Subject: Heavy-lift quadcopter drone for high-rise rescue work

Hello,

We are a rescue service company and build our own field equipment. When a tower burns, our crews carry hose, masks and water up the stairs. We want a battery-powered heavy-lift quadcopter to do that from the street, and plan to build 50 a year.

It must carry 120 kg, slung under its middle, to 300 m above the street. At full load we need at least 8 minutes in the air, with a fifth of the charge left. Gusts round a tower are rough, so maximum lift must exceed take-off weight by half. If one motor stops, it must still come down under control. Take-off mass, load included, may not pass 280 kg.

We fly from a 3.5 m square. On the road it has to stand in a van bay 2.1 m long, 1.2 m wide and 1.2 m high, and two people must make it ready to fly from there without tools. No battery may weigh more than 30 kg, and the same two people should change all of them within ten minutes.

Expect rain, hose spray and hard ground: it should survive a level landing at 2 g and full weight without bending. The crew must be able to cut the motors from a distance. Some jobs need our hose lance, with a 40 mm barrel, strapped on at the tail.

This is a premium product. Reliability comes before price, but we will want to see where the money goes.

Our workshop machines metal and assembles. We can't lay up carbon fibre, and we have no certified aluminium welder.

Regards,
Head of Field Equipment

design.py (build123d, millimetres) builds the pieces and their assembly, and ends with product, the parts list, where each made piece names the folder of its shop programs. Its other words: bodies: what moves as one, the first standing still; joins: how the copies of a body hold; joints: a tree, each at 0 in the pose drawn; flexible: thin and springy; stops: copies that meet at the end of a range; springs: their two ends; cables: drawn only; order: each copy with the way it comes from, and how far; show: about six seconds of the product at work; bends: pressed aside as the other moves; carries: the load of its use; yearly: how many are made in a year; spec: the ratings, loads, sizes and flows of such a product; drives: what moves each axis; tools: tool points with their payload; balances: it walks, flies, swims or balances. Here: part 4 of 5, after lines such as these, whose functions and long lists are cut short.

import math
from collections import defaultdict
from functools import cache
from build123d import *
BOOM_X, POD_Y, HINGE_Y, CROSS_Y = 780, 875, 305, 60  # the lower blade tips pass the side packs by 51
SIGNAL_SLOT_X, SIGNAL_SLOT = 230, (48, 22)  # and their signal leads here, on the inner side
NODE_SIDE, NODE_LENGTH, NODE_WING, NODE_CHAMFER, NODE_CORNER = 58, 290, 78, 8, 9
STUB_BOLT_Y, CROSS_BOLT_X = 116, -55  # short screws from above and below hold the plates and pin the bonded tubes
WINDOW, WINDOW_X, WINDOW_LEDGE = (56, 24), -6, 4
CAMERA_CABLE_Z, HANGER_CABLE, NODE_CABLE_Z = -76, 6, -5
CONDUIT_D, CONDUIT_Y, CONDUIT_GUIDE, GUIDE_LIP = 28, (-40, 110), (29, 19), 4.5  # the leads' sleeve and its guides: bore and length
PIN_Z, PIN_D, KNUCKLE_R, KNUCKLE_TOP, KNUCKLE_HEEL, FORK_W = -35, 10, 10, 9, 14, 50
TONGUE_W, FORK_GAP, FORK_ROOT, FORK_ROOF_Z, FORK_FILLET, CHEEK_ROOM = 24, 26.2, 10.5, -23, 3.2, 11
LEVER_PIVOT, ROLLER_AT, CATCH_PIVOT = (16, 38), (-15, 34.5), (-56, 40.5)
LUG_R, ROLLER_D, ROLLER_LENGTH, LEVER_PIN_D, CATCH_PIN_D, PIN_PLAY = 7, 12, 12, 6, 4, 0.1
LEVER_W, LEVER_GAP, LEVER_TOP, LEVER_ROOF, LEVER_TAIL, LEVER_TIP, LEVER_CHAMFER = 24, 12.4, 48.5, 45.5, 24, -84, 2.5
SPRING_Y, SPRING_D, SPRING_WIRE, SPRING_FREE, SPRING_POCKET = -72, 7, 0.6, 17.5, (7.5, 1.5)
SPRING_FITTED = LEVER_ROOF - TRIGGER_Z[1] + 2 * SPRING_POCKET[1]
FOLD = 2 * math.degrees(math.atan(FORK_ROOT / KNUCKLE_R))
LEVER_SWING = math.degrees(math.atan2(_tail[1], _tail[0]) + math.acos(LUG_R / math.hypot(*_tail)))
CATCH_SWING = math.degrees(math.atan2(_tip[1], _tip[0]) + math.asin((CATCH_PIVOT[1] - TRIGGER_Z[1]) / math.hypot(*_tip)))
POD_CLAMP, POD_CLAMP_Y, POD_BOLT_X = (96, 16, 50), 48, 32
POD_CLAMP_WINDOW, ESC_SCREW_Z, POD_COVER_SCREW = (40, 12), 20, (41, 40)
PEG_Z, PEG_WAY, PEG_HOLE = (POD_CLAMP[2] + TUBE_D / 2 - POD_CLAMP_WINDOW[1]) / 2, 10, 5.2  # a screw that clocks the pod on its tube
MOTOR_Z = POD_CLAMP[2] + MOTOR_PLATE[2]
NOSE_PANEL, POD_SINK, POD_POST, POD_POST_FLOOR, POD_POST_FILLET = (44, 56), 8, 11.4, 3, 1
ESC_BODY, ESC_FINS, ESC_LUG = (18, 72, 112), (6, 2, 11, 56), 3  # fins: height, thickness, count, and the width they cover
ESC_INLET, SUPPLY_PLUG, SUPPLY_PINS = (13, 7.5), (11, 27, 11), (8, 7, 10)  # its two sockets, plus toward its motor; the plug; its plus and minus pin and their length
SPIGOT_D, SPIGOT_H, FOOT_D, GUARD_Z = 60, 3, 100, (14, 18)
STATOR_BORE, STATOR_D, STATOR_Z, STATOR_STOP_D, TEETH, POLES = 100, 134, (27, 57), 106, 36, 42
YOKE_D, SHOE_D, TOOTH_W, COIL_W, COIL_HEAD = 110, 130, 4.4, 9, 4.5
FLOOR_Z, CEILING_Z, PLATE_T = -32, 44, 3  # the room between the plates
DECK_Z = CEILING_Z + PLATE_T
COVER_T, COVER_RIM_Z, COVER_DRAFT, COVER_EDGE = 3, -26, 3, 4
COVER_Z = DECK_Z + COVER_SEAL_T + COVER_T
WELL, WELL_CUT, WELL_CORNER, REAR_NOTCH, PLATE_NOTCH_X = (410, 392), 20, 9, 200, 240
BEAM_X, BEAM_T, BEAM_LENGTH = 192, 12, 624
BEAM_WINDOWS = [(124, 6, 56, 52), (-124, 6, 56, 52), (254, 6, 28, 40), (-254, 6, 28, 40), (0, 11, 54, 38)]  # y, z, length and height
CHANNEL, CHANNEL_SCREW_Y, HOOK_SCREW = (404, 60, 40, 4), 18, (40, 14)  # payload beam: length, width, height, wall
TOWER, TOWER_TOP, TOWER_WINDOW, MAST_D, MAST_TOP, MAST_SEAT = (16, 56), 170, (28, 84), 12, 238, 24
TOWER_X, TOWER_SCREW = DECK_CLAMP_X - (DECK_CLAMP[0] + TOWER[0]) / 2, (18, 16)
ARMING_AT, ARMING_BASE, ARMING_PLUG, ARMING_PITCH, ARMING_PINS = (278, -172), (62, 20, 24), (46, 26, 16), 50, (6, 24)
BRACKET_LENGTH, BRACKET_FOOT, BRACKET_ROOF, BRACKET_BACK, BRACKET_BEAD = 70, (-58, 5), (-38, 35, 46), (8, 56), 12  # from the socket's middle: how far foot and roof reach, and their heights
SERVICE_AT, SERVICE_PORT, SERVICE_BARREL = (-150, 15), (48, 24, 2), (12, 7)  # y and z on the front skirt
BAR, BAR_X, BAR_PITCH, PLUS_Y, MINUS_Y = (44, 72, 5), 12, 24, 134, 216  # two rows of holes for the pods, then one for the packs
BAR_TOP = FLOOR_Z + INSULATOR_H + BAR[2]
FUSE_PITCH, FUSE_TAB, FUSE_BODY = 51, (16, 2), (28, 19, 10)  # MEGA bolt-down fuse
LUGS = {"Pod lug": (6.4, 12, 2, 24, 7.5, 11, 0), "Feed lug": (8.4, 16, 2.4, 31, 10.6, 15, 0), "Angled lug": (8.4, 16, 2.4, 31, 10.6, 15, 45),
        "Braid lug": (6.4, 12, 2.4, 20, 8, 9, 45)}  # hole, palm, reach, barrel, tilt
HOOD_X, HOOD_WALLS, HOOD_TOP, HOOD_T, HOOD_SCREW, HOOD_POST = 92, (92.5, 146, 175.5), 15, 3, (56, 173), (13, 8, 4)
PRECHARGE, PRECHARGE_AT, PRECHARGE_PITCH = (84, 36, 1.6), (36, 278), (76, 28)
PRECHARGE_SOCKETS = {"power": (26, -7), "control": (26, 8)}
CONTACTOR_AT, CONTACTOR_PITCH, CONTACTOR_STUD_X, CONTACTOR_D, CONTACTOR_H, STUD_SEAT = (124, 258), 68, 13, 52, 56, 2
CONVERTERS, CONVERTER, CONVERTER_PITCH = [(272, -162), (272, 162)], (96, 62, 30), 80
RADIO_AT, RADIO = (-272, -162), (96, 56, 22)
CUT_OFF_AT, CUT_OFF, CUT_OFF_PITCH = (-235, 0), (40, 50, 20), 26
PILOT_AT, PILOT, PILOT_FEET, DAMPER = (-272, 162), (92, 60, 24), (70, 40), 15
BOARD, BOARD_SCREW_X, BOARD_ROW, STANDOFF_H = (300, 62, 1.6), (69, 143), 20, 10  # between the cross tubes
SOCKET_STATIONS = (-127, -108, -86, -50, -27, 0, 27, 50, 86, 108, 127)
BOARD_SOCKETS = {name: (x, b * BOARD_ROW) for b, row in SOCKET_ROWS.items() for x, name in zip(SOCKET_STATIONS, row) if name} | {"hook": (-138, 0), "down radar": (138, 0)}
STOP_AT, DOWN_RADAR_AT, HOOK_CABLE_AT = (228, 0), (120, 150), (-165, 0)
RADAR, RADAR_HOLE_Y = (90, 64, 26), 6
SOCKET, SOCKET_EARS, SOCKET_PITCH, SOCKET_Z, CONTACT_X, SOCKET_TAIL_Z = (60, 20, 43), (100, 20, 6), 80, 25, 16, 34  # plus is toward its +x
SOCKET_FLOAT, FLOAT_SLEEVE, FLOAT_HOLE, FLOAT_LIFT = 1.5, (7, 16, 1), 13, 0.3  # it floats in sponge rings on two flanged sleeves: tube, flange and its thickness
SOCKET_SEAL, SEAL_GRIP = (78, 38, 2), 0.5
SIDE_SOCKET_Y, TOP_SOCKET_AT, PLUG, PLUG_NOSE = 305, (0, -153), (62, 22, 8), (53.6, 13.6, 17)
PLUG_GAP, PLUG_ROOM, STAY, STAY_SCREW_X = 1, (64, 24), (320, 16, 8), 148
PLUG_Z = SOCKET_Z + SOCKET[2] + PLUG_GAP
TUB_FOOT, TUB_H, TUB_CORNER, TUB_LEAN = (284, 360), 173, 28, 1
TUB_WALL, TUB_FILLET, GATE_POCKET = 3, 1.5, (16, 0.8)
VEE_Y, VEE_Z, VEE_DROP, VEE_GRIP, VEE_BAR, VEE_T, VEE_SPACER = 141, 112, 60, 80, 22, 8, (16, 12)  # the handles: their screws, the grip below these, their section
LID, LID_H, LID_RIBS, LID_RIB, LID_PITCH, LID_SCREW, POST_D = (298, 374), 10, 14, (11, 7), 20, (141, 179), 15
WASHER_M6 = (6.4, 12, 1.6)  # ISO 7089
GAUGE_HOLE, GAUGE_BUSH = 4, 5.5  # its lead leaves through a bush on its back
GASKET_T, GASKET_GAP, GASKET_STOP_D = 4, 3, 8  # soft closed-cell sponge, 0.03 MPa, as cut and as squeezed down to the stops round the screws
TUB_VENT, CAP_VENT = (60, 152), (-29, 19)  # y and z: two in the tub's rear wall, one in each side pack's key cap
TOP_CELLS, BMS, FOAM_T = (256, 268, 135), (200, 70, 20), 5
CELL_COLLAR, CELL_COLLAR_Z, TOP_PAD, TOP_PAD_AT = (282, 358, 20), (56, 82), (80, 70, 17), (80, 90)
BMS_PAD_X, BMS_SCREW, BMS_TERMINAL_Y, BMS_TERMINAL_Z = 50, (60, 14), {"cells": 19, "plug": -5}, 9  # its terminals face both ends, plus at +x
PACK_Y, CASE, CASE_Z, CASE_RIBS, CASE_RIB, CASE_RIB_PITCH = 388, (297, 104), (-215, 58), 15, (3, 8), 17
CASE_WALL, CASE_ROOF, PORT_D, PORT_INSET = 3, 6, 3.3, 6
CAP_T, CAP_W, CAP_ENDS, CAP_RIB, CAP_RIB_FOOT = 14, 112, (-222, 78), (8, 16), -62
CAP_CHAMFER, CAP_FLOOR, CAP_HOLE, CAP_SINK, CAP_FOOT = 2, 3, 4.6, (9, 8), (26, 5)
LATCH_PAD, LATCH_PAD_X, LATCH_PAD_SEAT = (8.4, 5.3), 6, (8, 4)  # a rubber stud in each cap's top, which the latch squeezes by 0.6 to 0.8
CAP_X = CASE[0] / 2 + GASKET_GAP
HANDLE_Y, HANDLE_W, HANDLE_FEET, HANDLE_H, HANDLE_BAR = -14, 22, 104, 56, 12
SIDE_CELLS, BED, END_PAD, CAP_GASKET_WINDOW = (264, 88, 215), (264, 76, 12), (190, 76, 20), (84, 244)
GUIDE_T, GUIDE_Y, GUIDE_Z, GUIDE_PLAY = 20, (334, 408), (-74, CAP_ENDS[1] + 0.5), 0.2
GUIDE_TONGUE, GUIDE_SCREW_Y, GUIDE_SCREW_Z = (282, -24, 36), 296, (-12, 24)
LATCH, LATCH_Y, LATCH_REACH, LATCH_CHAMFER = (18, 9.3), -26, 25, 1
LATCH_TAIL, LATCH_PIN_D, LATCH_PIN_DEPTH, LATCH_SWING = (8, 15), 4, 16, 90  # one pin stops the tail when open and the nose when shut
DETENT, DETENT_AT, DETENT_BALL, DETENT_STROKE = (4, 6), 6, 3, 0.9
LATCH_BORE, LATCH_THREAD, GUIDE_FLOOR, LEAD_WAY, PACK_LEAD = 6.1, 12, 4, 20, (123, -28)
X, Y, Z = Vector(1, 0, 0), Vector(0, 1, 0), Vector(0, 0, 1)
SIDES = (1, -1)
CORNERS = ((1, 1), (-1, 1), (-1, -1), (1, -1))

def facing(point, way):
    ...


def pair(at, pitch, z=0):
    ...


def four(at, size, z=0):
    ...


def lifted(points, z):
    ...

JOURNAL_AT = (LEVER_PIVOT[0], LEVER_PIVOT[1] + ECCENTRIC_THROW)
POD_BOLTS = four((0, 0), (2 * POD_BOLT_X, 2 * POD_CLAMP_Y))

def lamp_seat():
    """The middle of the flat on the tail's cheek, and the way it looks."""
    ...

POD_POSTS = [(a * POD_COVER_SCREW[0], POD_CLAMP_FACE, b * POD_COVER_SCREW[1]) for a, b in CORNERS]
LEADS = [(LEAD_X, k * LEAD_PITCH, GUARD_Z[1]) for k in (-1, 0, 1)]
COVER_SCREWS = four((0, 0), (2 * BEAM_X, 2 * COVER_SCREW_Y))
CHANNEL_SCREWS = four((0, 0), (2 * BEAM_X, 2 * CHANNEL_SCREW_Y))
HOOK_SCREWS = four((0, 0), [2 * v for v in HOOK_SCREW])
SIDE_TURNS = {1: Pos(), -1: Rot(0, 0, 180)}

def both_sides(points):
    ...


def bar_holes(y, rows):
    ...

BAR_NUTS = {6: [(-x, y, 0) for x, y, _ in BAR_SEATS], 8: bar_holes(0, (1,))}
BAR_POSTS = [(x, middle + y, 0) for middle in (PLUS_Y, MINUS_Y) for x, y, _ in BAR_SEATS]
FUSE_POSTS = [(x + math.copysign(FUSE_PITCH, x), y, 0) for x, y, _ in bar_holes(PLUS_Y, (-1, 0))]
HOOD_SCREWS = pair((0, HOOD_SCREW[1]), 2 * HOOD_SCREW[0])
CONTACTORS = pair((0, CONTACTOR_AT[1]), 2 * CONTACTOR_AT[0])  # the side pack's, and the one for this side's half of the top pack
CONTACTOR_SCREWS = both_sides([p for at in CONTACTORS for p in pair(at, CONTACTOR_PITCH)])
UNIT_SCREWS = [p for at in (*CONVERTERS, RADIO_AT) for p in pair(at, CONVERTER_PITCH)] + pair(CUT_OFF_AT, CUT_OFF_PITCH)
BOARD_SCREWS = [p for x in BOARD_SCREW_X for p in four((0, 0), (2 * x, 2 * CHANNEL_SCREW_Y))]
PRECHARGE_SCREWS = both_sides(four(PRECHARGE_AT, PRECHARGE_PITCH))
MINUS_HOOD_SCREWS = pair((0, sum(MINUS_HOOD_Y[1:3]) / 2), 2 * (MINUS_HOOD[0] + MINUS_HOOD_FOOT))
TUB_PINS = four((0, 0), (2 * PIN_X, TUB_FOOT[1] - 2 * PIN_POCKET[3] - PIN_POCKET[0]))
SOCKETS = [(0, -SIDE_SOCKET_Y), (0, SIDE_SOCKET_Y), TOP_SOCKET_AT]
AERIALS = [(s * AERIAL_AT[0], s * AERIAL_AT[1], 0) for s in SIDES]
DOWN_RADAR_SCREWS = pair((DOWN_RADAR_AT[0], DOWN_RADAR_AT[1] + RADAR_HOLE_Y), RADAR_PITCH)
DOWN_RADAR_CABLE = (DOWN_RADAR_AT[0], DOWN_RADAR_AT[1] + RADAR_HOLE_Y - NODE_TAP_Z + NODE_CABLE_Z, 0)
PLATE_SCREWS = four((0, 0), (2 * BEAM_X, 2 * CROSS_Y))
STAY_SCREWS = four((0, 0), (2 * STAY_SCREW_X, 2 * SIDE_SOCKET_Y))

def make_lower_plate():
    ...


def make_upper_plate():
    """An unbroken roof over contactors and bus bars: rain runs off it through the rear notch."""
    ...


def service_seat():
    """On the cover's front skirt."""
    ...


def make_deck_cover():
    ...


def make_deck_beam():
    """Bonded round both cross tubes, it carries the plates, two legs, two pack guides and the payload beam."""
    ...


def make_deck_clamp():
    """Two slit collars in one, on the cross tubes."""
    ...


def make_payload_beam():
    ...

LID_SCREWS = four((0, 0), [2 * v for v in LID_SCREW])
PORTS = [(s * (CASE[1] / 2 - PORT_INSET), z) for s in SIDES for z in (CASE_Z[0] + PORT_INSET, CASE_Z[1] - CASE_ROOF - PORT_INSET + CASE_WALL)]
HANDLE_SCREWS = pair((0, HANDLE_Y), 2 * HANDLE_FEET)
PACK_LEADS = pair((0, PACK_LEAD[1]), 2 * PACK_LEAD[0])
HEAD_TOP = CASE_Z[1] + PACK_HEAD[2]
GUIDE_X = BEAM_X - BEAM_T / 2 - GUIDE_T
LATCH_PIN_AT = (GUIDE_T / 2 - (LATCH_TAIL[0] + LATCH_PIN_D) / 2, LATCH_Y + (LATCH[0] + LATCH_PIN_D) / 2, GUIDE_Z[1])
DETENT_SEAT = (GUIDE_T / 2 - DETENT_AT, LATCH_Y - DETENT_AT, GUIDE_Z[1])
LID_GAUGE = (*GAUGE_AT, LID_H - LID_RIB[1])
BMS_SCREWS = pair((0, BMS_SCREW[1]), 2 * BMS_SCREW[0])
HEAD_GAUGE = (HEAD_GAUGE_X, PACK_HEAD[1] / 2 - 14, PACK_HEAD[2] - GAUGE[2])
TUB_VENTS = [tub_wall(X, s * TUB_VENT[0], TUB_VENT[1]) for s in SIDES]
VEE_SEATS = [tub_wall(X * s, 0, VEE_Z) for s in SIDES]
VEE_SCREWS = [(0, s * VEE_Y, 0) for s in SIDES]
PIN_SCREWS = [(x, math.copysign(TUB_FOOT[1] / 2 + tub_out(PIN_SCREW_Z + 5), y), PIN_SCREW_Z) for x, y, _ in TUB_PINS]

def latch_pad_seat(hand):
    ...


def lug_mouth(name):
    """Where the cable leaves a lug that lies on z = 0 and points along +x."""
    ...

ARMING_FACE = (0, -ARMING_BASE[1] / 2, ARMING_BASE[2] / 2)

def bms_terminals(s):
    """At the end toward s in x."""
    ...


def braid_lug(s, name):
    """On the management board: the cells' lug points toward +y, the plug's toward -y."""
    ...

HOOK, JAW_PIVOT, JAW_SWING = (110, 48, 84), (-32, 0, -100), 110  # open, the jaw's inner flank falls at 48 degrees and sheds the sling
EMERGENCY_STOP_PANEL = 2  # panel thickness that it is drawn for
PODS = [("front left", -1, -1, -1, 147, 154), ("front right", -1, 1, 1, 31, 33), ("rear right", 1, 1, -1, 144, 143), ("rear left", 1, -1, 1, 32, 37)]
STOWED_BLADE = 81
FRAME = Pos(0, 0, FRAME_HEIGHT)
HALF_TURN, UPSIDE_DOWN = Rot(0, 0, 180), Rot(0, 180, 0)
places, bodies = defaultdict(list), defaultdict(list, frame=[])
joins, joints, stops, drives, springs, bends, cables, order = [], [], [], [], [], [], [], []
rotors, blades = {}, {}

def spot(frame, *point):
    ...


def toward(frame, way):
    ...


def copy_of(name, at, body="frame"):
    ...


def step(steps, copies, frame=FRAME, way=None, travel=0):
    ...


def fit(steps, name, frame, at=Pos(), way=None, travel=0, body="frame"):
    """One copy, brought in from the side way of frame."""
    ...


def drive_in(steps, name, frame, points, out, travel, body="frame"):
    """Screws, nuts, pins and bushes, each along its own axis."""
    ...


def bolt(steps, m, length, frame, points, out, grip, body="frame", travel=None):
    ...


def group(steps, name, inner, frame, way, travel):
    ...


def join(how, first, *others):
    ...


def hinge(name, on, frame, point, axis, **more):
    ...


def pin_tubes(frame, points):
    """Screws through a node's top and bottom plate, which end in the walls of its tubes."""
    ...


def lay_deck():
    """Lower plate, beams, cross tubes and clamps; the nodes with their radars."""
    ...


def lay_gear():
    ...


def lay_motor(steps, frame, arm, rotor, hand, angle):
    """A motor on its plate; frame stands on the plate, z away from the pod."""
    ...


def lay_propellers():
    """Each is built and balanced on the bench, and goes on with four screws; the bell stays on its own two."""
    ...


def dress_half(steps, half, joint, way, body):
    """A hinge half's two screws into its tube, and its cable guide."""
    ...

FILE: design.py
def lay_arm(name, a, b, hand, angles, node):
    boom = FRAME * Pos(a * BOOM_X, 0, 0) * Rot(0, 0, 90 - 90 * b)
    joint, pod = boom * Pos(0, HINGE_Y, 0), boom * Pos(0, POD_Y, 0)
    arm, lever, catch = (f"{name} {part}" for part in ("arm", "lever", "catch"))
    out = X * (a * b)

    steps = []
    stub = fit(steps, "Stub tube", boom)
    fixed = fit(steps, "Fixed half", joint, Pos(), Y, 80)
    dress_half(steps, fixed, joint, -1, "frame")
    group(order, f"{name} stub", steps, boom, Y, 70)
    pin_tubes(boom, [(0, STUB_BOLT_Y)])
    join("glue", stub, fixed, node)

    steps = []
    tube = fit(steps, "Arm tube", boom, body=arm)
    moving = fit(steps, "Moving half", joint, Pos(), -Y, 80, arm)
    join("glue", tube, moving)
    dress_half(steps, moving, joint, 1, arm)
    for s in SIDES:
        join("press", moving, *drive_in(steps, "Hinge bush", joint, [(s * TONGUE_W / 2, 0, PIN_Z)], X * s, 35, arm))
    inner = []
    fit(inner, "Pod tail", pod, HALF_TURN, body=arm)
    tail, (seat, way) = bodies[arm][-1], lamp_seat()
    join("glue", tail, *drive_in(inner, "Pod lamp", pod * HALF_TURN, [seat], way, 20, arm))
    group(steps, f"{name} tail", inner, pod, Y, 170)
    halves, inner = (pod, pod * UPSIDE_DOWN), []
    fit(inner, "Motor plate", halves[1], Pos(0, 0, MOTOR_Z), body=arm)
    join("clamp", tube, *[fit(inner, "Pod clamp", pod, Pos(0, s * POD_CLAMP_Y, 0) * Rot(180, 0, 0), Z, 30, arm) for s in SIDES])
    fit(inner, "Motor plate", pod, Pos(0, 0, MOTOR_Z), Z, 30, arm)
    bolt(inner, 6, 130, pod, lifted(POD_BOLTS, MOTOR_Z), Z, 2 * MOTOR_Z, arm)
    controllers = []
    for frame in halves:
        controllers.append(fit(inner, "Speed controller", frame, Pos(POD_CLAMP[0] / 2, 0, 0), X, 20, arm))
        drive_in(inner, "Screw M4x10", frame, [(POD_CLAMP[0] / 2 + ESC_LUG, i * POD_CLAMP_Y, k * ESC_SCREW_Z) for i, k in CORNERS], X, 35, arm)
    group(steps, f"{name} pod", inner, pod, Y, 130)
    drive_in(steps, "Screw M5x10", pod, [(0, -POD_CLAMP_Y, PEG_Z)], Z, 50, arm)
    seats = {s: [(x, s * (y + POD_POST_FLOOR), z) for x, y, z in POD_POSTS] for s in SIDES}
    drive_in(steps, "Screw M4x14", pod, seats[-1], -Y, 50, arm)
    for frame, level, turn, s, angle in zip(halves, ("upper", "lower"), (hand, -hand), SIDES, angles):
        lay_motor(steps, frame * Pos(0, 0, MOTOR_Z), arm, f"{name} {level} rotor", turn, s * angle)
    group(order, arm, steps, joint, Y, 40)
    drive_in(order, "Hinge pin", joint, [-out * FORK_W / 2 + Z * PIN_Z], out, 90)
    drive_in(order, "Nut M8", joint, [-out * FORK_W / 2 + Z * PIN_Z], -out, 25)
    inlet = Location(Plane((POD_CLAMP[0] / 2 + ESC_INLET[0], ESC_BODY[1] / 2, 0), x_dir=-X, z_dir=Y))
    for frame, controller in zip(halves, controllers):  # once the leads are drawn through
        join("press", controller, fit(order, "Supply plug", frame, inlet, Y, 30, arm))
    fit(order, "Pod nose", pod, Pos(), Y, 60, arm)
    drive_in(order, "Screw M4x14", pod, seats[1], Y, 50, arm)

    steps = []
    handle = fit(steps, "Lock lever", joint, body=lever)
    seat = LEVER_ROOF + SPRING_POCKET[1]
    spring = fit(steps, "Catch spring", joint, Pos(0, SPRING_Y, seat - SPRING_FITTED), -Z, 30, lever)
    trigger = fit(steps, "Lever catch", joint, Pos(), -Z, 30, catch)
    roller = fit(steps, "Lock roller", joint, facing((-ROLLER_LENGTH / 2, *ROLLER_AT), X), -Z, 20, lever)
    join("press", handle, *drive_in(steps, "Dowel 4x24", joint, [(-LEVER_W / 2, *CATCH_PIVOT)], X, 30, lever), *drive_in(steps, "Dowel 6x24", joint, [(-LEVER_W / 2, *ROLLER_AT)], X, 30, lever))
    order.append({"group": lever, "steps": steps})
    order.append({"put": [f"@{lever}"], "path": [toward(joint, -Y * 3), [0, 0, 50]]})
    fit(order, "Eccentric pin", joint, Location(Plane((-LEVER_GAP / 2, *JOURNAL_AT), x_dir=-Z, z_dir=X)), X, 45, lever)
    drive_in(order, "Nut M6", joint, [(-LEVER_W / 2, *JOURNAL_AT)], -X, 20, lever)

    fold, swing, press = round(FOLD, 1), round(LEVER_SWING, 1), round(CATCH_SWING, 1)
    hinge(arm, "frame", joint, (0, 0, PIN_Z), -X, range=[0, fold], holds_by=[roller, fixed], after={catch: press, lever: swing})
    joints.insert(len(joints) - 3, joints.pop())
    hinge(lever, arm, joint, (0, *LEVER_PIVOT), -X, range=[0, swing], holds_by=[trigger, fixed], after={catch: press})
    hinge(catch, lever, joint, (0, *CATCH_PIVOT), -X, range=[0, press])
    stops.extend({"joint": j, "at": at, "between": between} for j, at, between in (
        (arm, 0, [moving, fixed]), (arm, fold, [moving, fixed]), (lever, 0, [roller, fixed]), (lever, swing, [handle, moving]), (catch, 0, [trigger, handle]), (catch, press, [trigger, handle])))
    springs.append({"copy": spring, "from": [lever, spot(joint, 0, SPRING_Y, seat)], "to": [catch, spot(joint, 0, SPRING_Y, seat - SPRING_FITTED)]})

def lay_electrics():
    belly, floor = FLOOR_Z - PLATE_T, FRAME * Pos(0, 0, FLOOR_Z)
    beam = fit(order, "Payload beam", FRAME, Pos(0, 0, belly), -Z, 60)
    drive_in(order, "Screw M6x20", FRAME, lifted(CHANNEL_SCREWS, belly - CHANNEL[3]), -Z, 60)
    join("snap", fit(order, "Deck grommet", floor, Pos(*HOOK_CABLE_AT, 0), Z, 90), beam)
    hook = FRAME * Pos(0, 0, belly - CHANNEL[3])
    unit = [copy_of("Hook body", hook), copy_of("Hook jaw", hook, "hook")]
    step(order, unit, FRAME, -Z, 60)
    hinge("hook", "frame", hook, JAW_PIVOT, Y, range=[0, JAW_SWING], holds_by=unit)
    drives.append({"joint": "hook", "by": unit, "rated": 45, "peak": 70, "speed": 30, "brake": True})
    drive_in(order, "Button screw M8x20", FRAME, lifted(HOOK_SCREWS, FLOOR_Z), Z, 90)
    fit(order, "Radar", FRAME, Pos(*DOWN_RADAR_AT, belly) * UPSIDE_DOWN, -Z, 30)
    bolt(order, 4, 30, FRAME, lifted(DOWN_RADAR_SCREWS, belly - RADAR[2] + 8), -Z, RADAR[2] - 8 + PLATE_T)
    button = FRAME * Pos(*STOP_AT, belly) * UPSIDE_DOWN
    join("glue", "Lower plate-1", fit(order, "Stop guard", button, Pos(), Z, 20))
    step(order, [copy_of("Stop button body", button), copy_of("Stop button head", button, "stop button")], FRAME, -Z, 50)
    fit(order, "Stop button nut", button, Pos(0, 0, EMERGENCY_STOP_PANEL - PLATE_T), -Z, 90)
    fit(order, "Stop button contacts", button, Pos(), -Z, 90)
    joints.append({"name": "stop button", "type": "slide", "on": "frame", "moves": "stop button", "at": spot(button, 0, 0, 5), "axis": [0, 0, 1], "range": [0, 4], "holds_by": ["Stop button head-1", "Stop button body-1"]})
    for name, spots in (("Contactor", both_sides(CONTACTORS)), ("Converter", CONVERTERS), ("Radio", [RADIO_AT]), ("Cut-off receiver", [CUT_OFF_AT]),
                        ("Insulator", both_sides(BAR_POSTS)), ("Fuse post", both_sides(FUSE_POSTS))):
        step(order, [copy_of(name, floor * Pos(*at[:2], 0)) for at in spots], FRAME, Z, 90)
    step(order, [copy_of("Socket stay", floor * Pos(0, s * SIDE_SOCKET_Y + STAY[2] / 2, 0) * Rot(90, 0, 0)) for s in SIDES], FRAME, Z, 90)
    steps = []
    fit(steps, "Flight controller", floor, Pos(*PILOT_AT, DAMPER))
    for p in four(PILOT_AT, PILOT_FEET, DAMPER):
        step(steps, [copy_of(f"Damper {part}", floor * Pos(p) * UPSIDE_DOWN) for part in ("stud", "rubber", "foot")], FRAME, -Z, 20)
    group(order, "autopilot", steps, FRAME, Z, 90)
    drive_in(order, "Standoff", floor, BOARD_SCREWS + PRECHARGE_SCREWS, Z, 90)
    for name, points in (("M5x12", CONTACTOR_SCREWS), ("M6x12", both_sides(BAR_POSTS + FUSE_POSTS)), ("M4x8", UNIT_SCREWS), ("M4x6", four(PILOT_AT, PILOT_FEET)), ("M4x12", STAY_SCREWS),
                         ("M3x8", PRECHARGE_SCREWS)):
        drive_in(order, f"Button screw {name}", FRAME, lifted(points, belly), -Z, 20)
    drive_in(order, "Button screw M3x12", FRAME, lifted(BOARD_SCREWS, belly - CHANNEL[3]), -Z, 50)
    fit(order, "Distribution board", floor, Pos(0, 0, STANDOFF_H), Z, 80)
    step(order, [copy_of("Precharge board", floor * turn * Pos(*PRECHARGE_AT, STANDOFF_H)) for turn in SIDE_TURNS.values()], floor, Z, 80)
    drive_in(order, "Button screw M3x6", floor, lifted(BOARD_SCREWS + PRECHARGE_SCREWS, STANDOFF_H + BOARD[2]), Z, 80)


def side_lugs(a):
    """The lugs toward a in x on the right side: kind, place and the way that each points, in degrees."""
    out, (x, y), stud = 90 - 90 * a, CONTACTOR_AT, FLOOR_Z + CONTACTOR_H + STUD_SEAT
    lugs = {"inlet": ("Feed lug", (a * (x - CONTACTOR_STUD_X), y, stud), out + 180), "outlet": ("Feed lug", (a * (x + CONTACTOR_STUD_X), y, stud), -90),
            "plus": ("Feed lug", (a * BAR_X, PLUS_Y + BAR_PITCH, BAR_TOP), out), "minus": ("Angled lug", (a * BAR_X, MINUS_Y + BAR_PITCH, BAR_TOP), -90 * a)}
    for k in (0, 1):
        lugs[f"plus {k}"] = ("Pod lug", (a * (BAR_X + FUSE_PITCH), PLUS_Y + (k - 1) * BAR_PITCH, BAR_TOP + FUSE_TAB[1]), out)
        lugs[f"minus {k}"] = ("Pod lug", (a * BAR_X, MINUS_Y + (k - 1) * BAR_PITCH, BAR_TOP), out)
    return lugs


def lay_power():
    """Bus bars, fuses, lugs, boots, hoods and sockets: all is wired from above, with the arms on and the upper plate still off."""
    palm, feed = LUGS["Pod lug"][2], LUGS["Feed lug"][2]
    pods, packs = ([p for y in (PLUS_Y, MINUS_Y) for p in bar_holes(y, rows)] for rows in ((-1, 0), (1,)))
    terminals = [side_lugs(a)[key][1:] for a in SIDES for key in ("inlet", "outlet")]
    for b, turn in SIDE_TURNS.items():
        frame = FRAME * turn
        lugs = [(name, frame * Pos(at) * Rot(0, 0, way)) for a in SIDES for name, at, way in side_lugs(a).values()]
        for y in (PLUS_Y, MINUS_Y):
            seat, steps = frame * Pos(0, y, BAR_TOP - BAR[2]), []
            bar = fit(steps, "Bus bar", seat)
            join("press", bar, *drive_in(steps, "Clinch nut", seat, BAR_NUTS[6], -Z, 10), *drive_in(steps, "Clinch nut M8", seat, BAR_NUTS[8], -Z, 10))
            group(order, bar.lower(), steps, seat, Z, 70)
        step(order, [copy_of("Pod fuse", frame * Pos(x - math.copysign(FUSE_PITCH / 2, x), y, BAR_TOP)) for x, y, _ in FUSE_POSTS], frame, Z, 60)
        step(order, [copy_of(*lug) for lug in lugs if lug[0] == "Pod lug"], frame, Z, 60)
        drive_in(order, "Screw M6x16", frame, lifted(pods, BAR_TOP + palm), Z, 70)
        drive_in(order, "Screw M6x12", frame, lifted(FUSE_POSTS, BAR_TOP + FUSE_TAB[1] + palm), Z, 70)
        step(order, [copy_of(*lug) for lug in lugs if lug[0] != "Pod lug"], frame, Z, 60)
        drive_in(order, "Screw M8x16", frame, lifted(packs, BAR_TOP + feed), Z, 70)
        heads = drive_in(order, "Screw M8x16", frame, [Vector(at) + Z * feed for at, _ in terminals], Z, 70)
        boots = [copy_of("Terminal boot", frame * Pos(at) * Rot(0, 0, way)) for at, way in terminals]
        step(order, boots, frame, Z, 30)
        joins.extend([head, boot, "press"] for head, boot in zip(heads, boots))
        steps = []
        hood = fit(steps, "Fuse hood", frame, Pos(0, 0, FLOOR_Z))
        if b < 0:
            join("press", hood, *drive_in(steps, "Insert M5", FRAME, pair(TOP_SOCKET_AT, SOCKET_PITCH, SOCKET_Z), Z, 20))
        group(order, hood.lower(), steps, frame, Z, 90)
        fit(order, "Minus hood", frame, Pos(0, 0, FLOOR_Z), Z, 90)
        bolt(order, 4, 14, frame, lifted(HOOD_SCREWS + MINUS_HOOD_SCREWS, FLOOR_Z + HOOD_POST[2]), Z, HOOD_POST[2] + PLATE_T, travel=80)
    step(order, [copy_of("Deck socket", FRAME * Pos(*at, SOCKET_Z) * (HALF_TURN if at == SOCKETS[0] else Pos())) for at in SOCKETS], FRAME, Z, 40)
    ears = [p for at in SOCKETS for p in pair(at, SOCKET_PITCH, SOCKET_Z)]
    for name in ("Float ring", "Float sleeve"):
        drive_in(order, name, FRAME, ears, Z, 50)
    drive_in(order, "Button screw M5x16", FRAME, lifted(ears, SOCKET_Z + SOCKET_EARS[2] + FLOAT_LIFT + FLOAT_SLEEVE[2]), Z, 50)


def lay_top(nodes):
    """Once the cables are in: the nodes' windows, the pack guides, the upper plate with its guide pins, the cover with aerials, arming socket and service port, and the mast."""
    for s, node in nodes.items():
        join("glue", node, fit(order, "Node window", FRAME, Pos(s * (BOOM_X + WINDOW_X), 0, NODE_SIDE / 2) * Rot(0, 0, 90), Z, 10))
    for b in SIDES:
        frame = FRAME * Rot(0, 0, 90 - 90 * b)
        for s, side in zip(SIDES, ("right", "left")):
            fit(order, f"Pack guide {side}", frame, Pos(s * GUIDE_X, PACK_Y, 0), Y, 80)
            drive_in(order, "Screw M6x30", frame, [(s * (BEAM_X + BEAM_T / 2), GUIDE_SCREW_Y, z) for z in GUIDE_SCREW_Z], X * s, 40)
    steps = []
    plate = fit(steps, "Upper plate", FRAME, Pos(0, 0, CEILING_Z))
    join("glue", plate, fit(steps, "Socket seal", FRAME, Pos(*TOP_SOCKET_AT, CEILING_Z - SOCKET_SEAL[2]), -Z, 10))
    step(steps, [copy_of("Guide pin", FRAME * Pos(x, y, DECK_Z) * Rot(0, 0, 90)) for x, y, _ in TUB_PINS], FRAME, Z, 20)
    drive_in(steps, "Nut M6", FRAME, lifted(TUB_PINS, CEILING_Z), -Z, 15)
    group(order, "deck top", steps, FRAME, Z, 220)
    drive_in(order, "Button screw M5x12", FRAME, lifted(PLATE_SCREWS, DECK_Z), Z, 30)
    seal = fit(order, "Cover seal", FRAME, Pos(0, 0, DECK_Z), Z, 40)
    drive_in(order, "Washer M5", FRAME, lifted(COVER_SCREWS, DECK_Z), Z, 10)  # as thick as the seal
    steps = []
    cover = fit(steps, "Deck cover", FRAME, Pos(0, 0, COVER_RIM_Z))
    join("glue", seal, plate, cover)
    join("glue", cover, fit(steps, "Service port", FRAME * Pos(0, 0, COVER_RIM_Z) * Location(service_seat()), Pos(), Z, 15))
    fit(steps, "Arming bracket", FRAME, Pos(*ARMING_AT, COVER_Z), Z, 20)
    arming = FRAME * Pos(*ARMING_AT, COVER_Z + BRACKET_FOOT[1])
    step(steps, [copy_of("Arming socket", arming), copy_of("Arming plug", arming * Pos(ARMING_FACE))], FRAME, X, 80)
    drive_in(steps, "Button screw M4x16", FRAME, pair(ARMING_AT, ARMING_PITCH, COVER_Z - COVER_T), -Z, 90)
    for name, at in zip(("Aerial", "Whip aerial"), lifted(AERIALS, COVER_Z)):
        drive_in(steps, name, FRAME, [at], Z, 25)
    drive_in(steps, "Thin nut M8", FRAME, lifted(AERIALS, COVER_Z - COVER_T), -Z, 90)
    group(order, "cover", steps, FRAME, Z, 220)
    drive_in(order, "Button screw M5x16", FRAME, lifted(COVER_SCREWS, COVER_Z), Z, 30)
    mast = fit(order, "Mast", FRAME, Pos(TOWER_X, 0, TOWER_TOP - MAST_SEAT), Z, 40)
    join("glue", mast, "Mast tower-1", fit(order, "Satellite antenna", FRAME, Pos(TOWER_X, 0, MAST_TOP), Z, 30))


LID_Z = TUB_H + GASKET_GAP
BMS_Z = LID_Z - BMS[2]
TOP_CELLS_TOP = TUB_WALL + FOAM_T + TOP_CELLS[2]
SIDE_BMS_Z = CASE_Z[1] - CASE_ROOF - BMS[2]
CELLS_Z = CASE_Z[0] + CASE_WALL + BED[2] + SIDE_CELLS[2] / 2


def seat_board(steps, frame, cells, top, z, body="frame"):
    """The management board stands on two pads on the cells, which press it against the lid or roof that cools it."""
    pads = [fit(steps, "Top pad", frame, Pos(s * BMS_PAD_X, 0, top), Z, 30, body) for s in SIDES]
    board = fit(steps, "Management board", frame, Pos(0, 0, z), Z, 40, body)
    for pad in pads:
        join("glue", pad, cells, board)


def connect(steps, board, name, body="frame", room=60):
    """Two braids' lugs, one pole at each end of the management board."""
    for s in SIDES:
        fit(steps, "Braid lug", board, braid_lug(s, name), X * s, room, body)
        drive_in(steps, "Screw M6x12", board, [bms_terminals(s)[name] + X * s * LUGS["Braid lug"][2]], X * s, room, body)


def vent(steps, frame, points, wall, body="frame"):
    drive_in(steps, "Battery vent", frame, points, X, 20, body)
    drive_in(steps, "Vent nut", frame, [Vector(p) - X * wall for p in points], -X, 12, body)


def lay_batteries():
    """The cells' braids are screwed on in the open, and the plug's, which are dead until the board is switched on, before lid or caps close the pack."""
    frame, steps = FRAME * Pos(0, 0, DECK_Z), []
    tub = fit(steps, "Battery tub", frame)
    join("press", tub, *drive_in(steps, "Insert M5", frame, lifted(LID_SCREWS, TUB_H), Z, 20))  # melted in
    join("glue", tub, fit(steps, "Pack plug", FRAME, Pos(*TOP_SOCKET_AT, PLUG_Z), -Z, 40))
    foam = fit(steps, "Top bed", frame, Pos(0, 0, TUB_WALL), Z, 160)
    cells = fit(steps, "Top cells", frame, Pos(0, 0, TOP_CELLS_TOP - TOP_CELLS[2] / 2), Z, 160)
    join("glue", foam, tub, cells)
    join("glue", cells, *[fit(steps, "Cell collar", frame, Pos(0, 0, z), Z, 110) for z in CELL_COLLAR_Z])
    for seat in TUB_VENTS:
        vent(steps, frame * seat, [(0, 0, 0)], TUB_WALL)
    for seat in (frame * seat for seat in VEE_SEATS):
        reach, inside = VEE_SPACER[1] + VEE_T, [Vector(p) - X * TUB_WALL for p in VEE_SCREWS]
        drive_in(steps, "Handle spacer", seat, VEE_SCREWS, X, 20)
        fit(steps, "Vee handle", seat, Location(Plane.YZ.offset(VEE_SPACER[1])), X, 20)
        drive_in(steps, "Button screw M6x35", seat, [Vector(p) + X * reach for p in VEE_SCREWS], X, 45)
        drive_in(steps, "Washer M6", seat, inside, -X, 14)
        drive_in(steps, "Nut M6", seat, [p - X * WASHER_M6[2] for p in inside], -X, 14)
    for x, y, _ in four((0, 0), [2 * v for v in TOP_PAD_AT]):
        pads = [fit(steps, "Top pad", frame, Pos(x, y, TOP_CELLS_TOP + k * TOP_PAD[2]), Z, 30) for k in (0, 1)]
        join("glue", pads[0], cells, pads[1])
    seat_board(steps, frame, cells, TOP_CELLS_TOP, BMS_Z)
    for name in BMS_TERMINAL_Y:
        connect(steps, frame * Pos(0, 0, BMS_Z), name, room=25)
    fit(steps, "Lid gasket", frame, Pos(0, 0, TUB_H), Z, 40)
    inner = []
    lid = fit(inner, "Battery lid", frame, Pos(0, 0, LID_Z))
    join("glue", lid, fit(inner, "Charge gauge", frame, Pos(0, 0, LID_Z) * Pos(LID_GAUGE), Z, 15))
    group(steps, "battery lid", inner, frame, Z, 40)
    drive_in(steps, "Button screw M5x16", frame, lifted(LID_SCREWS, LID_Z + LID_H - LID_RIB[1]), Z, 30)
    group(order, "top battery", steps, frame, Z, 240)
    for s in SIDES:
        drive_in(order, "Button screw M5x12", frame, [p for p in PIN_SCREWS if p[1] * s > 0], Y * s, 20)
    for b, side in zip(SIDES, ("right", "left")):
        frame, pack, steps, inner = FRAME * Rot(0, 0, 90 - 90 * b) * Pos(0, PACK_Y, 0), f"{side} pack", [], []
        shell = fit(steps, "Pack case", frame, body=pack)
        board = frame * Pos(0, 0, SIDE_BMS_Z)
        cells = fit(inner, "Side cells", frame, Pos(0, 0, CELLS_Z), body=pack)
        pads = [fit(inner, "Cell foam", frame, Pos(0, 0, CELLS_Z) * Rot(-90 * s, 0, 0) * Pos(0, 0, SIDE_CELLS[1] / 2), Y * s, 15, pack) for s in SIDES]
        pads.append(fit(inner, "Cell bed", frame, Pos(0, 0, CASE_Z[0] + CASE_WALL), -Z, 20, pack))
        join("glue", shell, *pads)
        pads += [fit(inner, "End pad", frame, Pos(0, 0, CELLS_Z) * Rot(0, 90 * s, 0) * Pos(0, 0, SIDE_CELLS[0] / 2), X * s, 15, pack) for s in SIDES]
        join("glue", cells, *pads)
        seat_board(inner, frame, cells, CELLS_Z + SIDE_CELLS[2] / 2, SIDE_BMS_Z, pack)
        connect(inner, board, "cells", pack)
        group(steps, f"{pack} cells", inner, frame, X, 320)
        drive_in(steps, "Button screw M4x12", frame, lifted(BMS_SCREWS, CASE_Z[1]), Z, 20, pack)
        join("snap", shell, *drive_in(steps, "Pack grommet", frame, lifted(PACK_LEADS, CASE_Z[1]), Z, 15, pack))
        join("glue", shell, fit(steps, "Head gasket", frame, Pos(0, 0, CASE_Z[1]), Z, 30, pack))
        inner = []
        head = fit(inner, "Pack head", frame, Pos(0, 0, CASE_Z[1]), body=pack)
        join("glue", head, fit(inner, "Pack plug", frame, Pos(0, SIDE_SOCKET_Y - PACK_Y, PLUG_Z), -Z, 35, pack))
        join("glue", head, fit(inner, "Charge gauge", frame, Pos(0, 0, CASE_Z[1]) * Pos(HEAD_GAUGE), Z, 10, pack))
        group(steps, f"{pack} head", inner, frame, Z, 50)
        fit(steps, "Pack handle", frame, Pos(0, HANDLE_Y, HEAD_TOP), Z, 20, pack)
        drive_in(steps, "Screw M5x40", frame, lifted(HANDLE_SCREWS, HEAD_TOP + HANDLE_BAR), Z, 50, pack)
        connect(steps, board, "plug", pack)
        caps, studs = [], []
        for name, turn, hand in (("Pack cap", Pos(), 1), ("Pack key cap", HALF_TURN, -1)):
            end, inner = frame * turn * Pos(CAP_X, 0, 0), []
            fit(steps, "Cap gasket", frame * turn, Location(Plane.YZ.offset(CASE[0] / 2)), X, 20, pack)
            caps.append(fit(inner, name, end, body=pack))
            studs.append(fit(inner, "Latch pad", end, Pos(latch_pad_seat(hand) - Z * LATCH_PAD_SEAT[1]), Z, 10, pack))
            join("press", caps[-1], studs[-1])
            if hand < 0:
                vent(inner, end, [(CAP_FLOOR, *CAP_VENT)], CAP_FLOOR, pack)
            group(steps, caps[-1].lower(), inner, end, X, 20)
            drive_in(steps, "Tapping screw", end, [(CAP_T - CAP_SINK[1], y, z) for y, z in PORTS], X, 35, pack)
        group(order, pack, steps, frame, Z, 330)
        latches = {}
        for k, (s, hand) in enumerate(zip(SIDES, ("right", "left")), 1):
            name, ball, guide = f"{pack} latch {k}", f"{pack} detent {k}", f"Pack guide {hand}-{1 + (b < 0)}"
            at, seat, pin = (frame * Pos(s * (GUIDE_X + x), y, z) for x, y, z in ((GUIDE_T / 2, LATCH_Y, GUIDE_Z[1]), DETENT_SEAT, LATCH_PIN_AT))
            detent = [copy_of("Detent body", seat), copy_of("Detent ball", seat, ball)]
            step(order, detent, seat, Z, 15)
            stop = fit(order, "Dowel 4x24", pin, Pos(0, 0, -LATCH_PIN_DEPTH), Z, 25)
            join("press", guide, detent[0], stop)
            latch = fit(order, "Pack latch", at, Rot(0, 0, 90 * s), Z, 20, name)
            washer = fit(order, "Wave washer", at, Pos(0, 0, LATCH[1] + 0.1), Z, 15)
            fit(order, "Latch screw", at, Pos(), Z, 30)
            joints.append({"name": ball, "type": "slide", "on": "frame", "moves": ball, "at": spot(seat, 0, 0, 0), "axis": [0, 0, -1], "range": [0, DETENT_STROKE], "holds_by": detent})
            hinge(name, "frame", at, (0, 0, 0), Z * s, range=[0, LATCH_SWING], holds_by=[washer, latch], after={ball: DETENT_STROKE})
            stops.extend({"joint": name, "at": end, "between": [latch, stop]} for end in (0, LATCH_SWING))
            bends.append([studs[k - 1], latch])
            latches |= {ball: DETENT_STROKE, name: LATCH_SWING}
        # lifted by hand; each latch lies 12 over a cap and presses it onto its groove's end. The guides leave 0.5 along and 0.2 across, and the socket follows by up to 1.5
        joints.append({"name": pack, "type": "slide", "on": "frame", "moves": pack, "at": spot(frame, 0, 0, 0), "axis": [0, 0, 1], "range": [0, 320], "comes_out": True, "after": latches, "holds_by": "hand"})
        stops.append({"joint": pack, "at": 0, "between": [caps[0], f"Pack guide right-{1 + (b < 0)}"]})


def stowed(name, b):
    """Before an arm folds, its hubs are turned across it and its blades swung back along it."""
    pose = {}
    for rotor in (r for r in rotors if r.startswith(name)):
        for k in (1, 2):
            way = blades[f"{rotor} blade {k}"]
            side = math.copysign(1, way.X)
            pose[rotor] = round(way.get_signed_angle(X * side, Z), 1)
            pose[f"{rotor} blade {k}"] = -STOWED_BLADE * b * side
    return pose


nodes = lay_deck()
lay_gear()
for name, a, b, hand, *angles in PODS:
    lay_arm(name, a, b, hand, angles, nodes[a])
lay_electrics()
lay_power()
lay_top(nodes)
lay_batteries()
lay_propellers()
for name, _, b, *_ in PODS:
    next(j for j in joints if j["name"] == f"{name} arm")["after"].update(stowed(name, b))


# ---------------------------------------------------------------- cables
# Each ends at its lug or socket: small plugs, heat-shrink sleeves and ties are left out

POWER_D, FEED_D, PHASE_D, SIGNAL_D, THIN_D = 8, 11, 6.5, 4, 3
COIL_Y, COIL_R, COIL_TURNS, COIL_RAMP = (HINGE_Y + CONDUIT_Y[1] + 5, POD_Y - 75), 17, 3, 0.15
LANE, SIGNAL_LANE = 7.5, (16, 6)  # in the tubes
BUNDLE, SIGNAL_BUNDLE = 4.5, 9.3  # in the sleeve across the hinge
NODE_TURN, NODE_LANE, GATHER_X = (6, 31), (10.5, 3), (560, 640)  # the bundle's corner in a node, and its radius; the signal leads beside it; where they close up before it
TWIST_X, TWIST = (320, 390, 460), (12.5, 3)  # the pair for the controller that hangs upside down changes over in the cross tube
FLOOR_LANE, OVER_TUBES, UNDER_FEEDS = FLOOR_Z + 2.5, 31, -11
CROSSING_Y, CROSSING_Z = 70, (25.5, 38)
LEVELS = dict(zip(SOCKET_STATIONS[::-1], (11, 16, 21, 26.5, OVER_TUBES)))  # the further in its socket, the higher a lead runs
RED, DARK = "red rubber", "black rubber"


def cable(d, finish, *runs, bend=3.3, slack=()):
    """Runs of (body, frame, corners), with each corner rounded; a fourth number is a corner's own radius. The slack lies between two runs."""
    corners = [(body, Vector(spot(frame, *c[:3])), c[3] if len(c) > 3 else bend * d) for body, frame, points in runs for c in points]
    ways = [(b[1] - a[1]).normalized() for a, b in zip(corners, corners[1:])]
    through = [(*corners[0][:2], ways[0])]
    for (body, at, radius), before, after in zip(corners[1:], ways, ways[1:]):
        half = math.radians(before.get_angle(after)) / 2
        reach = max(radius * math.tan(half), 1.5)
        middle = [(at + (after - before).normalized() * reach * math.tan(half / 2), (before + after).normalized())] if half > 0.4 else []
        for point, way in ((at - before * reach, before), *middle, (at + after * reach, after)):
            if (point - through[-1][1]).length > 2:
                through.append((body, point, way))
    through.append((*corners[-1][:2], ways[-1]))
    first = [body for body, *_ in through].index(runs[-1][0])
    through[first:first] = slack
    cables.append({"d": d, "finish": finish, "through": [[body, [round(v, 2) for v in at], [round(v, 4) for v in way]] for body, at, way in through]})


def in_deck(d, finish, *corners):
    cable(d, finish, ("frame", FRAME, corners))


def plugged(name, height=None):
    """Straight up from a socket on the distribution board."""
    x, y = BOARD_SOCKETS[name]
    return [(x, y, FLOOR_Z + STANDOFF_H + BOARD[2] + 2), (x, y, height or LEVELS[abs(x)])]


def along_board(name, reach):
    """Up, and along its row toward the nearer beam."""
    foot, (x, y, z) = plugged(name)
    return [foot, (x, y, z), (math.copysign(reach, x), y, z)]


def into_node(name, level):
    """Through the beam's window and the tube's inner slot, and on to the node's guide: level 1 is the upper lane, -1 the lower."""
    a, b = (math.copysign(1, v) for v in BOARD_SOCKETS[name])
    tube = [(a * x, b * (CROSS_Y - y), level * z) for x, (y, z) in zip((SIGNAL_SLOT_X + 20, *GATHER_X), (SIGNAL_LANE, SIGNAL_LANE, NODE_LANE))]
    return [*along_board(name, BOARD[0] / 2), (a * (BEAM_X + 8), b * (BOARD_ROW + 1), max(tube[0][2], -3)), *tube]


def over_tube(name, reach, x, y, z):
    """Through the beam's window, over a cross tube, and down to the face of a unit."""
    a, b = math.copysign(reach, x), math.copysign(1, y)
    return [*along_board(name, reach), (a, b * (CROSS_Y - 10), OVER_TUBES), (a, b * (CROSS_Y + 30), OVER_TUBES), (x, y - b * 18, z), (x, y, z)]


def from_lug(a, key, reach):
    """A lug's mouth, and a point so far ahead of it."""
    name, at, way = side_lugs(a)[key]
    mouth = Pos(at) * Rot(0, 0, way) * Location(lug_mouth(name))
    return [tuple((mouth * Pos(0, 0, k)).position) for k in (0, reach)]


def fold_slack(arm, pod, start, bundle, lane):
    """Into the sleeve and across the hinge, then three loose turns in the arm tube: they hold 115 of slack, of which folding draws 64."""
    def on_coil(t):
        ramp = min(1, t / COIL_RAMP, (1 - t) / COIL_RAMP)
        wound = t - COIL_RAMP / 2 + math.copysign(COIL_RAMP * (1 - ramp) ** 2 / 2, 0.5 - t)
        full = (1 - math.cos(math.pi * ramp)) / 2
        x, z = bundle if t < 0.5 else lane
        r, angle = math.hypot(x, z), math.degrees(math.atan2(z, x))
        angle += full * (45 * round(angle / 45) - angle) + 360 * COIL_TURNS * wound / (1 - COIL_RAMP)
        return Vector(r + full * (COIL_R - r), COIL_Y[0] - POD_Y + t * (COIL_Y[1] - COIL_Y[0]), 0).rotate(Axis.Y, -angle)

    straight = (("frame", start, STUB_BOLT_Y + 12), ("frame", bundle, HINGE_Y + 2 * CONDUIT_Y[0]), ("frame", bundle, HINGE_Y - 5), (arm, bundle, HINGE_Y + 5))
    points = [(body, Vector(x, y - POD_Y, z), Y) for body, (x, z), y in straight]
    points += [(arm, on_coil(k / 20), (on_coil(k / 20 + 0.001) - on_coil(k / 20)).normalized() if 0 < k < 20 else Y) for k in range(21)]
    return [(body, Vector(spot(pod, *at)), Vector(toward(pod, way))) for body, at, way in points]

def wire_pod(name, a, b):
    arm, pod, out = f"{name} arm", FRAME * Pos(a * BOOM_X, 0, 0) * Rot(0, 0, 90 - 90 * b) * Pos(0, POD_Y, 0), a * b
    tap, face, (shift, radius) = POD_CLAMP[0] / 2 + ESC_INLET[0], ESC_BODY[1] / 2, NODE_TURN
    for k, side in enumerate(SIDES):
        y, turn, drop, upright = CROSS_Y - side * LANE, (tap - LANE) / 2, 112 + 20 * k, out * side
        ways = {1: [*from_lug(1, f"plus {k}", 14 + 4 * k), (152 + 8 * k, y, LANE)],
                -1: [*from_lug(1, f"minus {k}", 22), (drop, 182 + 16 * k, UNDER_FEEDS), (drop, 108, UNDER_FEEDS), (160 + 6 * k, y, -LANE)]}
        for (pole, way), swing in zip(ways.items(), TWIST):
            up, x, near = pole * upright, shift + side * BUNDLE, CROSS_Y - side * BUNDLE
            if upright < 0:
                way += zip(TWIST_X, (y, CROSS_Y - side * swing, y), (pole * LANE, 0, up * LANE))
            way += [(GATHER_X[0], y, up * LANE), (GATHER_X[1], near, up * BUNDLE), (BOOM_X + x, near, up * BUNDLE, radius + side * BUNDLE)]
            nose = [(upright * u, face + SUPPLY_PLUG[2] + 1 + turn, up * LANE, turn) for u in (LANE, tap)] + [(upright * tap, face + SUPPLY_PLUG[2], up * ESC_INLET[1])]
            slack = fold_slack(arm, pod, (out * x, up * BUNDLE), (upright * BUNDLE, up * BUNDLE), (upright * LANE, up * LANE))
            cable(POWER_D, RED if pole > 0 else DARK, ("frame", FRAME, [(a * u, b * v, *more) for u, v, *more in way]), (arm, pod, nose), slack=slack)
    (lane, z), (near, low) = SIGNAL_LANE, NODE_LANE
    cable(SIGNAL_D, DARK, ("frame", FRAME, [*into_node(name, 1), (a * (BOOM_X + shift + near), b * (CROSS_Y - near), low, radius + near)]),
          (arm, pod, [(out * lane, 63, z), (out * tap, 63, 28), (out * tap, face, 28)]), slack=fold_slack(arm, pod, (out * (shift + near), low), (out * SIGNAL_BUNDLE, 0), (out * lane, z)))
    # a corrugated sleeve, tied in the fixed half's guide; it slides in the other, and pushes the leads back into the arm as it unfolds
    sleeve = (("frame", CONDUIT_Y[0]), ("frame", -5), (arm, 5), (arm, CONDUIT_Y[1]))
    cables.append({"d": CONDUIT_D, "finish": DARK, "through": [[body, spot(pod, 0, HINGE_Y - POD_Y + y, 0), toward(pod, Y)] for body, y in sleeve]})
    cable(SIGNAL_D, DARK, (arm, pod, [(61, -face, 29.5), (61, -60, 29.5), (-61, -60, 29.5), (-61, -face, 29.5)]))
    seat, way = lamp_seat()
    cable(THIN_D, DARK, (arm, pod * HALF_TURN, [(-tap, face, 0), tuple(seat - way * 7)]))
    for frame in (pod, pod * UPSIDE_DOWN):
        for x, y, _ in LEADS:
            cable(PHASE_D, DARK, (arm, frame, [(x, y, MOTOR_Z + GUARD_Z[0]), (x, y, MOTOR_Z + STATOR_Z[0] - COIL_HEAD - 2)]))


def wire_power():
    """Sockets, contactors, bus bars and converters."""
    tail, inner, end, (x, y) = SOCKET_TAIL_Z, SIDE_SOCKET_Y - SOCKET[1] / 2, SOCKET[0] / 2, CONTACTOR_AT
    for b, turn in SIDE_TURNS.items():
        side = FRAME * turn
        for a, start in ((1, inner), (-1, b * TOP_SOCKET_AT[1] + SOCKET[1] / 2)):  # from the side pack's socket, and from the top pack's
            mouth = from_lug(-a, "minus", 0)[0]
            ahead = from_lug(-a, "minus", (tail - mouth[2]) * math.sqrt(2))[1]
            plus, minus = ([(u, start, tail)] for u in (a * CONTACT_X, ahead[0]))
            if (b, a) == (1, -1):  # the top socket has plus at +x: the right side's pair changes over between the cross tubes
                plus, minus = ([(-u, start, tail), (-u, -CROSSING_Y, tail), (0, 0, z), (u, CROSSING_Y, tail)] for u, z in zip((a * CONTACT_X, ahead[0]), CROSSING_Z))
            cable(FEED_D, RED, ("frame", side, [*plus, (a * CONTACT_X, y, tail), from_lug(a, "inlet", 0)[0]]))
            cable(FEED_D, DARK, ("frame", side, [*minus, ahead, mouth]))
            outlet, bar = from_lug(a, "outlet", 11), from_lug(a, "plus", 0)[0]
            cable(FEED_D, RED, ("frame", side, [*outlet, (outlet[0][0], *bar[1:]), bar]))
            name = {(1, 1): "right pack", (-1, 1): "left pack", (1, -1): "top coil", (-1, -1): "top pack"}[b, a]
            station = b * BOARD_SOCKETS[name][0]
            cable(SIGNAL_D, DARK, ("frame", FRAME, plugged(name)), ("frame", side, [(station, 90, OVER_TUBES), (a * 72, 125, 26), (a * 72, 200, 22), (a * (x - 18), y - 19, 12)]))
        # the pre-charge board: its control lead, and one from each side of the contactor
        (p, q), (u, v) = ((PRECHARGE_AT[0] + i, PRECHARGE_AT[1] + k) for i, k in PRECHARGE_SOCKETS.values())
        foot, station = FLOOR_Z + STANDOFF_H + PRECHARGE[2] + 2, BOARD_SOCKETS["right pack"][0] - 4.5
        cable(THIN_D, DARK, ("frame", side, [(station, BOARD_ROW, foot), (station, BOARD_ROW, OVER_TUBES), (station, 92, OVER_TUBES), (67, 127, 26), (67, 200, 22), (u, 240, 14), (u, v, 2), (u, v, foot)]))
        (inlet, _, _), (outlet, reach, _), stud = from_lug(1, "inlet", -4)[1], from_lug(1, "outlet", -3)[1], side_lugs(1)["inlet"][1][2]
        cable(THIN_D, RED, ("frame", side, [(p + 4, q, foot), (p + 4, q, 8), (inlet, y, 12), (inlet, y, stud)]))
        cable(THIN_D, RED, ("frame", side, [(p - 4, q, foot), (p - 4, q, 2), (84, 227, 6), (outlet, reach, 6), (outlet, reach, stud)]))
        cable(THIN_D, DARK, ("frame", side, [(end, SIDE_SOCKET_Y - 5, 39), (62, SIDE_SOCKET_Y - 5, 39), (86, 290, 18), (x - 20, y + 17, 14)]))
        window, (u, v) = BEAM_WINDOWS[2][0], CONVERTERS[1]
        way = [(end, SIDE_SOCKET_Y + 5, 39), (72, SIDE_SOCKET_Y + 5, 39), (130, 297, 14), (158, 282, 8), (170, window, 6), (225, window, 0), (u, 235, -14), (u, v + CONVERTER[1] / 2, -14)]
        in_deck(5, DARK, *[(p, b * q, r) for p, q, r in way])
        in_deck(SIGNAL_D, RED, *over_tube("right converter" if b > 0 else "left converter", 214, 244, b * (v - CONVERTER[1] / 2), -16))
    in_deck(THIN_D, DARK, (end, TOP_SOCKET_AT[1], 39), (60, TOP_SOCKET_AT[1], 39), (86, -196, 26), (x - 9, 24.5 - y, 16))
    in_deck(SIGNAL_D, DARK, *along_board("arming", 228), (228, -CROSS_Y, 33), (228, -130, 33), (*ARMING_AT, 33), (*ARMING_AT, COVER_Z + BRACKET_FOOT[1]))
    in_deck(THIN_D, DARK, *along_board("stop", BOARD[0] / 2 - 6), (200, -6.5, 11), (STOP_AT[0] + 4.4, -6.5, 11), (STOP_AT[0] + 4.4, -6.5, -1))
    in_deck(SIGNAL_D, DARK, *along_board("cut-off", -CUT_OFF_AT[0]), (CUT_OFF_AT[0], -12, FLOOR_Z + CUT_OFF[2]))


def wire_sensors():
    lane, low, corner, back = CROSS_Y - NODE_LANE[0], -NODE_LANE[1], BOOM_X + 8, NODE_SIDE / 2 - BOOM_X
    for a, name in ((-1, "front radar"), (1, "rear radar")):
        in_deck(SIGNAL_D, DARK, *into_node(name, -1), (a * corner, lane, low), (a * corner, 0, NODE_CABLE_Z), (a * (BOOM_X + NODE_SIDE / 2), 0, NODE_CABLE_Z))
    in_deck(SIGNAL_D, DARK, *into_node("camera", -1), (-corner, -lane, low), (-corner, 0, NODE_CABLE_Z),
            (back + 22, 0, NODE_CABLE_Z), (back + 22, 0, CAMERA_CABLE_Z), (back, 0, CAMERA_CABLE_Z))
    (x, y, _), drop = DOWN_RADAR_CABLE, -HOOK_CABLE_AT[0]
    in_deck(SIGNAL_D, DARK, *plugged("down radar", 12), (drop, 0, 12), (drop, 0, FLOOR_LANE), (drop, 104, FLOOR_LANE), (x + 6, 126, FLOOR_LANE), (x, 144, -20), (x, y, -20), (x, y, FLOOR_Z - PLATE_T))
    in_deck(SIGNAL_D, DARK, *plugged("hook", 12), (*HOOK_CABLE_AT, 12), (*HOOK_CABLE_AT, -70), (-HOOK[0] / 2, 0, -70))
    in_deck(SIGNAL_D, DARK, *along_board("satellite", 205), (PLATE_NOTCH_X + 3, 0, 26.5), (PLATE_NOTCH_X + 3, 0, 75), (TOWER_X, 0, 120), (TOWER_X, 0, MAST_TOP))
    in_deck(SIGNAL_D, DARK, *over_tube("throttles", 214, -238, PILOT_AT[1] - PILOT[1] / 2, -10))
    in_deck(5, DARK, *over_tube("autopilot", 230, -254, PILOT_AT[1] - PILOT[1] / 2, -10))
    in_deck(SIGNAL_D, DARK, *over_tube("radio", 218, -244, RADIO_AT[1] + RADIO[1] / 2, -20))
    (u, v, _), foot, top, window = AERIALS[0], COVER_Z - 13, FLOOR_Z + RADIO[2], BEAM_WINDOWS[2][0]
    in_deck(THIN_D, DARK, (u, v, foot), (u, v, 18), (30, 285, 16), (-90, 292, 10), (-155, 288, 10), (-170, window, 10), (-206, window, 14), (-206, 200, 38), (-206, -120, 38), (-232, -154, 14), (-232, -154, top))
    in_deck(THIN_D, DARK, (-u, -v, foot), (-u, -v, 16), (-90, -294, 6), (-155, -288, 6), (-170, -window, 6), (-225, -window, 0), (-250, -225, -20), (-250, RADIO_AT[1] - RADIO[1] / 2, -20))
    x, y, z = service_seat().from_local_coords((0, 0, -SERVICE_BARREL[1])) + Z * COVER_RIM_Z
    in_deck(THIN_D, DARK, (x, y, z), (-300, y, z), (-300, y - 4, top))


def wire_batteries():
    """Sleeved copper braid, 3 x 12 in the side packs and 3 x 22 in the top one: from the cells to the management board, and on to the plug.
    Thin leads run from that board to the plug's data pins and to the gauge."""
    def from_board(s, name, z, reach):
        """A lug's mouth, and the point ahead of it that is so far from the pack's middle."""
        mouth = Pos(0, 0, z) * braid_lug(s, name) * Location(lug_mouth("Braid lug"))
        return [tuple((mouth * Pos(0, 0, k)).position) for k in (0, (reach - abs(mouth.position.X)) * math.sqrt(2))]

    end, (x, y), high, tab = BMS[0] / 2 - 8, PACK_LEAD, PLUG_Z + 3, 120
    top = ("frame", FRAME * Pos(0, 0, DECK_Z))
    sides = [(f"{side} pack", FRAME * turn * Pos(0, PACK_Y, 0)) for side, turn in zip(("right", "left"), SIDE_TURNS.values())]
    for pack, z, cells in [(top, BMS_Z, TOP_CELLS_TOP)] + [(side, SIDE_BMS_Z, CELLS_Z + SIDE_CELLS[2] / 2) for side in sides]:
        for s, finish in zip(SIDES, (RED, DARK)):
            mouth, ahead = from_board(s, "cells", z, tab)
            cable(THIN_D, finish, (*pack, [mouth, ahead, (*ahead[:2], cells)]))
    for pack in sides:
        z, plug = SIDE_BMS_Z + 4, SIDE_SOCKET_Y - PACK_Y + PLUG[1] / 2
        for s, finish in zip(SIDES, (RED, DARK)):
            mouth, ahead = from_board(s, "plug", SIDE_BMS_Z, tab)
            cable(THIN_D, finish, (*pack, [mouth, ahead, (*ahead[:2], high), (s * (x - 23), y - 6, high), (s * CONTACT_X, y - 6, high), (s * CONTACT_X, plug, high)]))
        thin = [(end, y - 3, z), (x + 4, y - 3, z)]
        cable(2, DARK, (*pack, [*thin, (x + 4, y - 3, high), (x + 4, 4, high), (0, 4, high), (0, plug, high)]))
        u, v, w = HEAD_GAUGE
        cable(2, DARK, (*pack, [*((-p, q, r) for p, q, r in thin), (-x - 4, y - 3, high - 4), (-x - 4, 20, high - 4), (u, v, high - 6), (u, v, CASE_Z[1] + w - GAUGE_BUSH)]))
    z, edge, y, plug = BMS_Z + BMS_TERMINAL_Z, 3 - BMS[1] / 2, TOP_SOCKET_AT[1], PLUG_Z - DECK_Z + PLUG[2]
    for s, finish in zip(SIDES, (RED, DARK)):
        mouth, ahead = from_board(s, "plug", BMS_Z, TOP_CELLS[0] / 2)
        cable(THIN_D, finish, (*top, [mouth, ahead, (ahead[0], y, BMS_Z - 6), (s * CONTACT_X, y, BMS_Z - 6), (s * CONTACT_X, y, plug)]))
    cable(2, DARK, (*top, [(0, edge, z), (0, y, z), (0, y, plug)]))
    u, v, w = LID_GAUGE
    loop = [(8, edge), (8, -125), (22, -125), (22, -50), (36, -50), (36, y + 8), (u, y), (u, v)]  # with it the lid can be laid aside
    cable(2, DARK, (*top, [*lifted(loop, z), (u, v, LID_Z + w - GAUGE_BUSH)]))


for name, a, b, *_ in PODS:
    wire_pod(name, a, b)
wire_power()
wire_sensors()
wire_batteries()

if __name__ == "__main__":
    assembly = Compound(children=[
        *[at * make_lower_plate() for at in places["Lower plate"]],  # Lower plate
        *[at * make_upper_plate() for at in places["Upper plate"]],  # Upper plate
        *[at * make_deck_beam() for at in places["Deck beam"]],  # Deck beam
        *[at * make_deck_clamp() for at in places["Deck clamp"]],  # Deck clamp
        *[at * make_deck_cover() for at in places["Deck cover"]],  # Deck cover
        *[at * make_payload_beam() for at in places["Payload beam"]],  # Payload beam
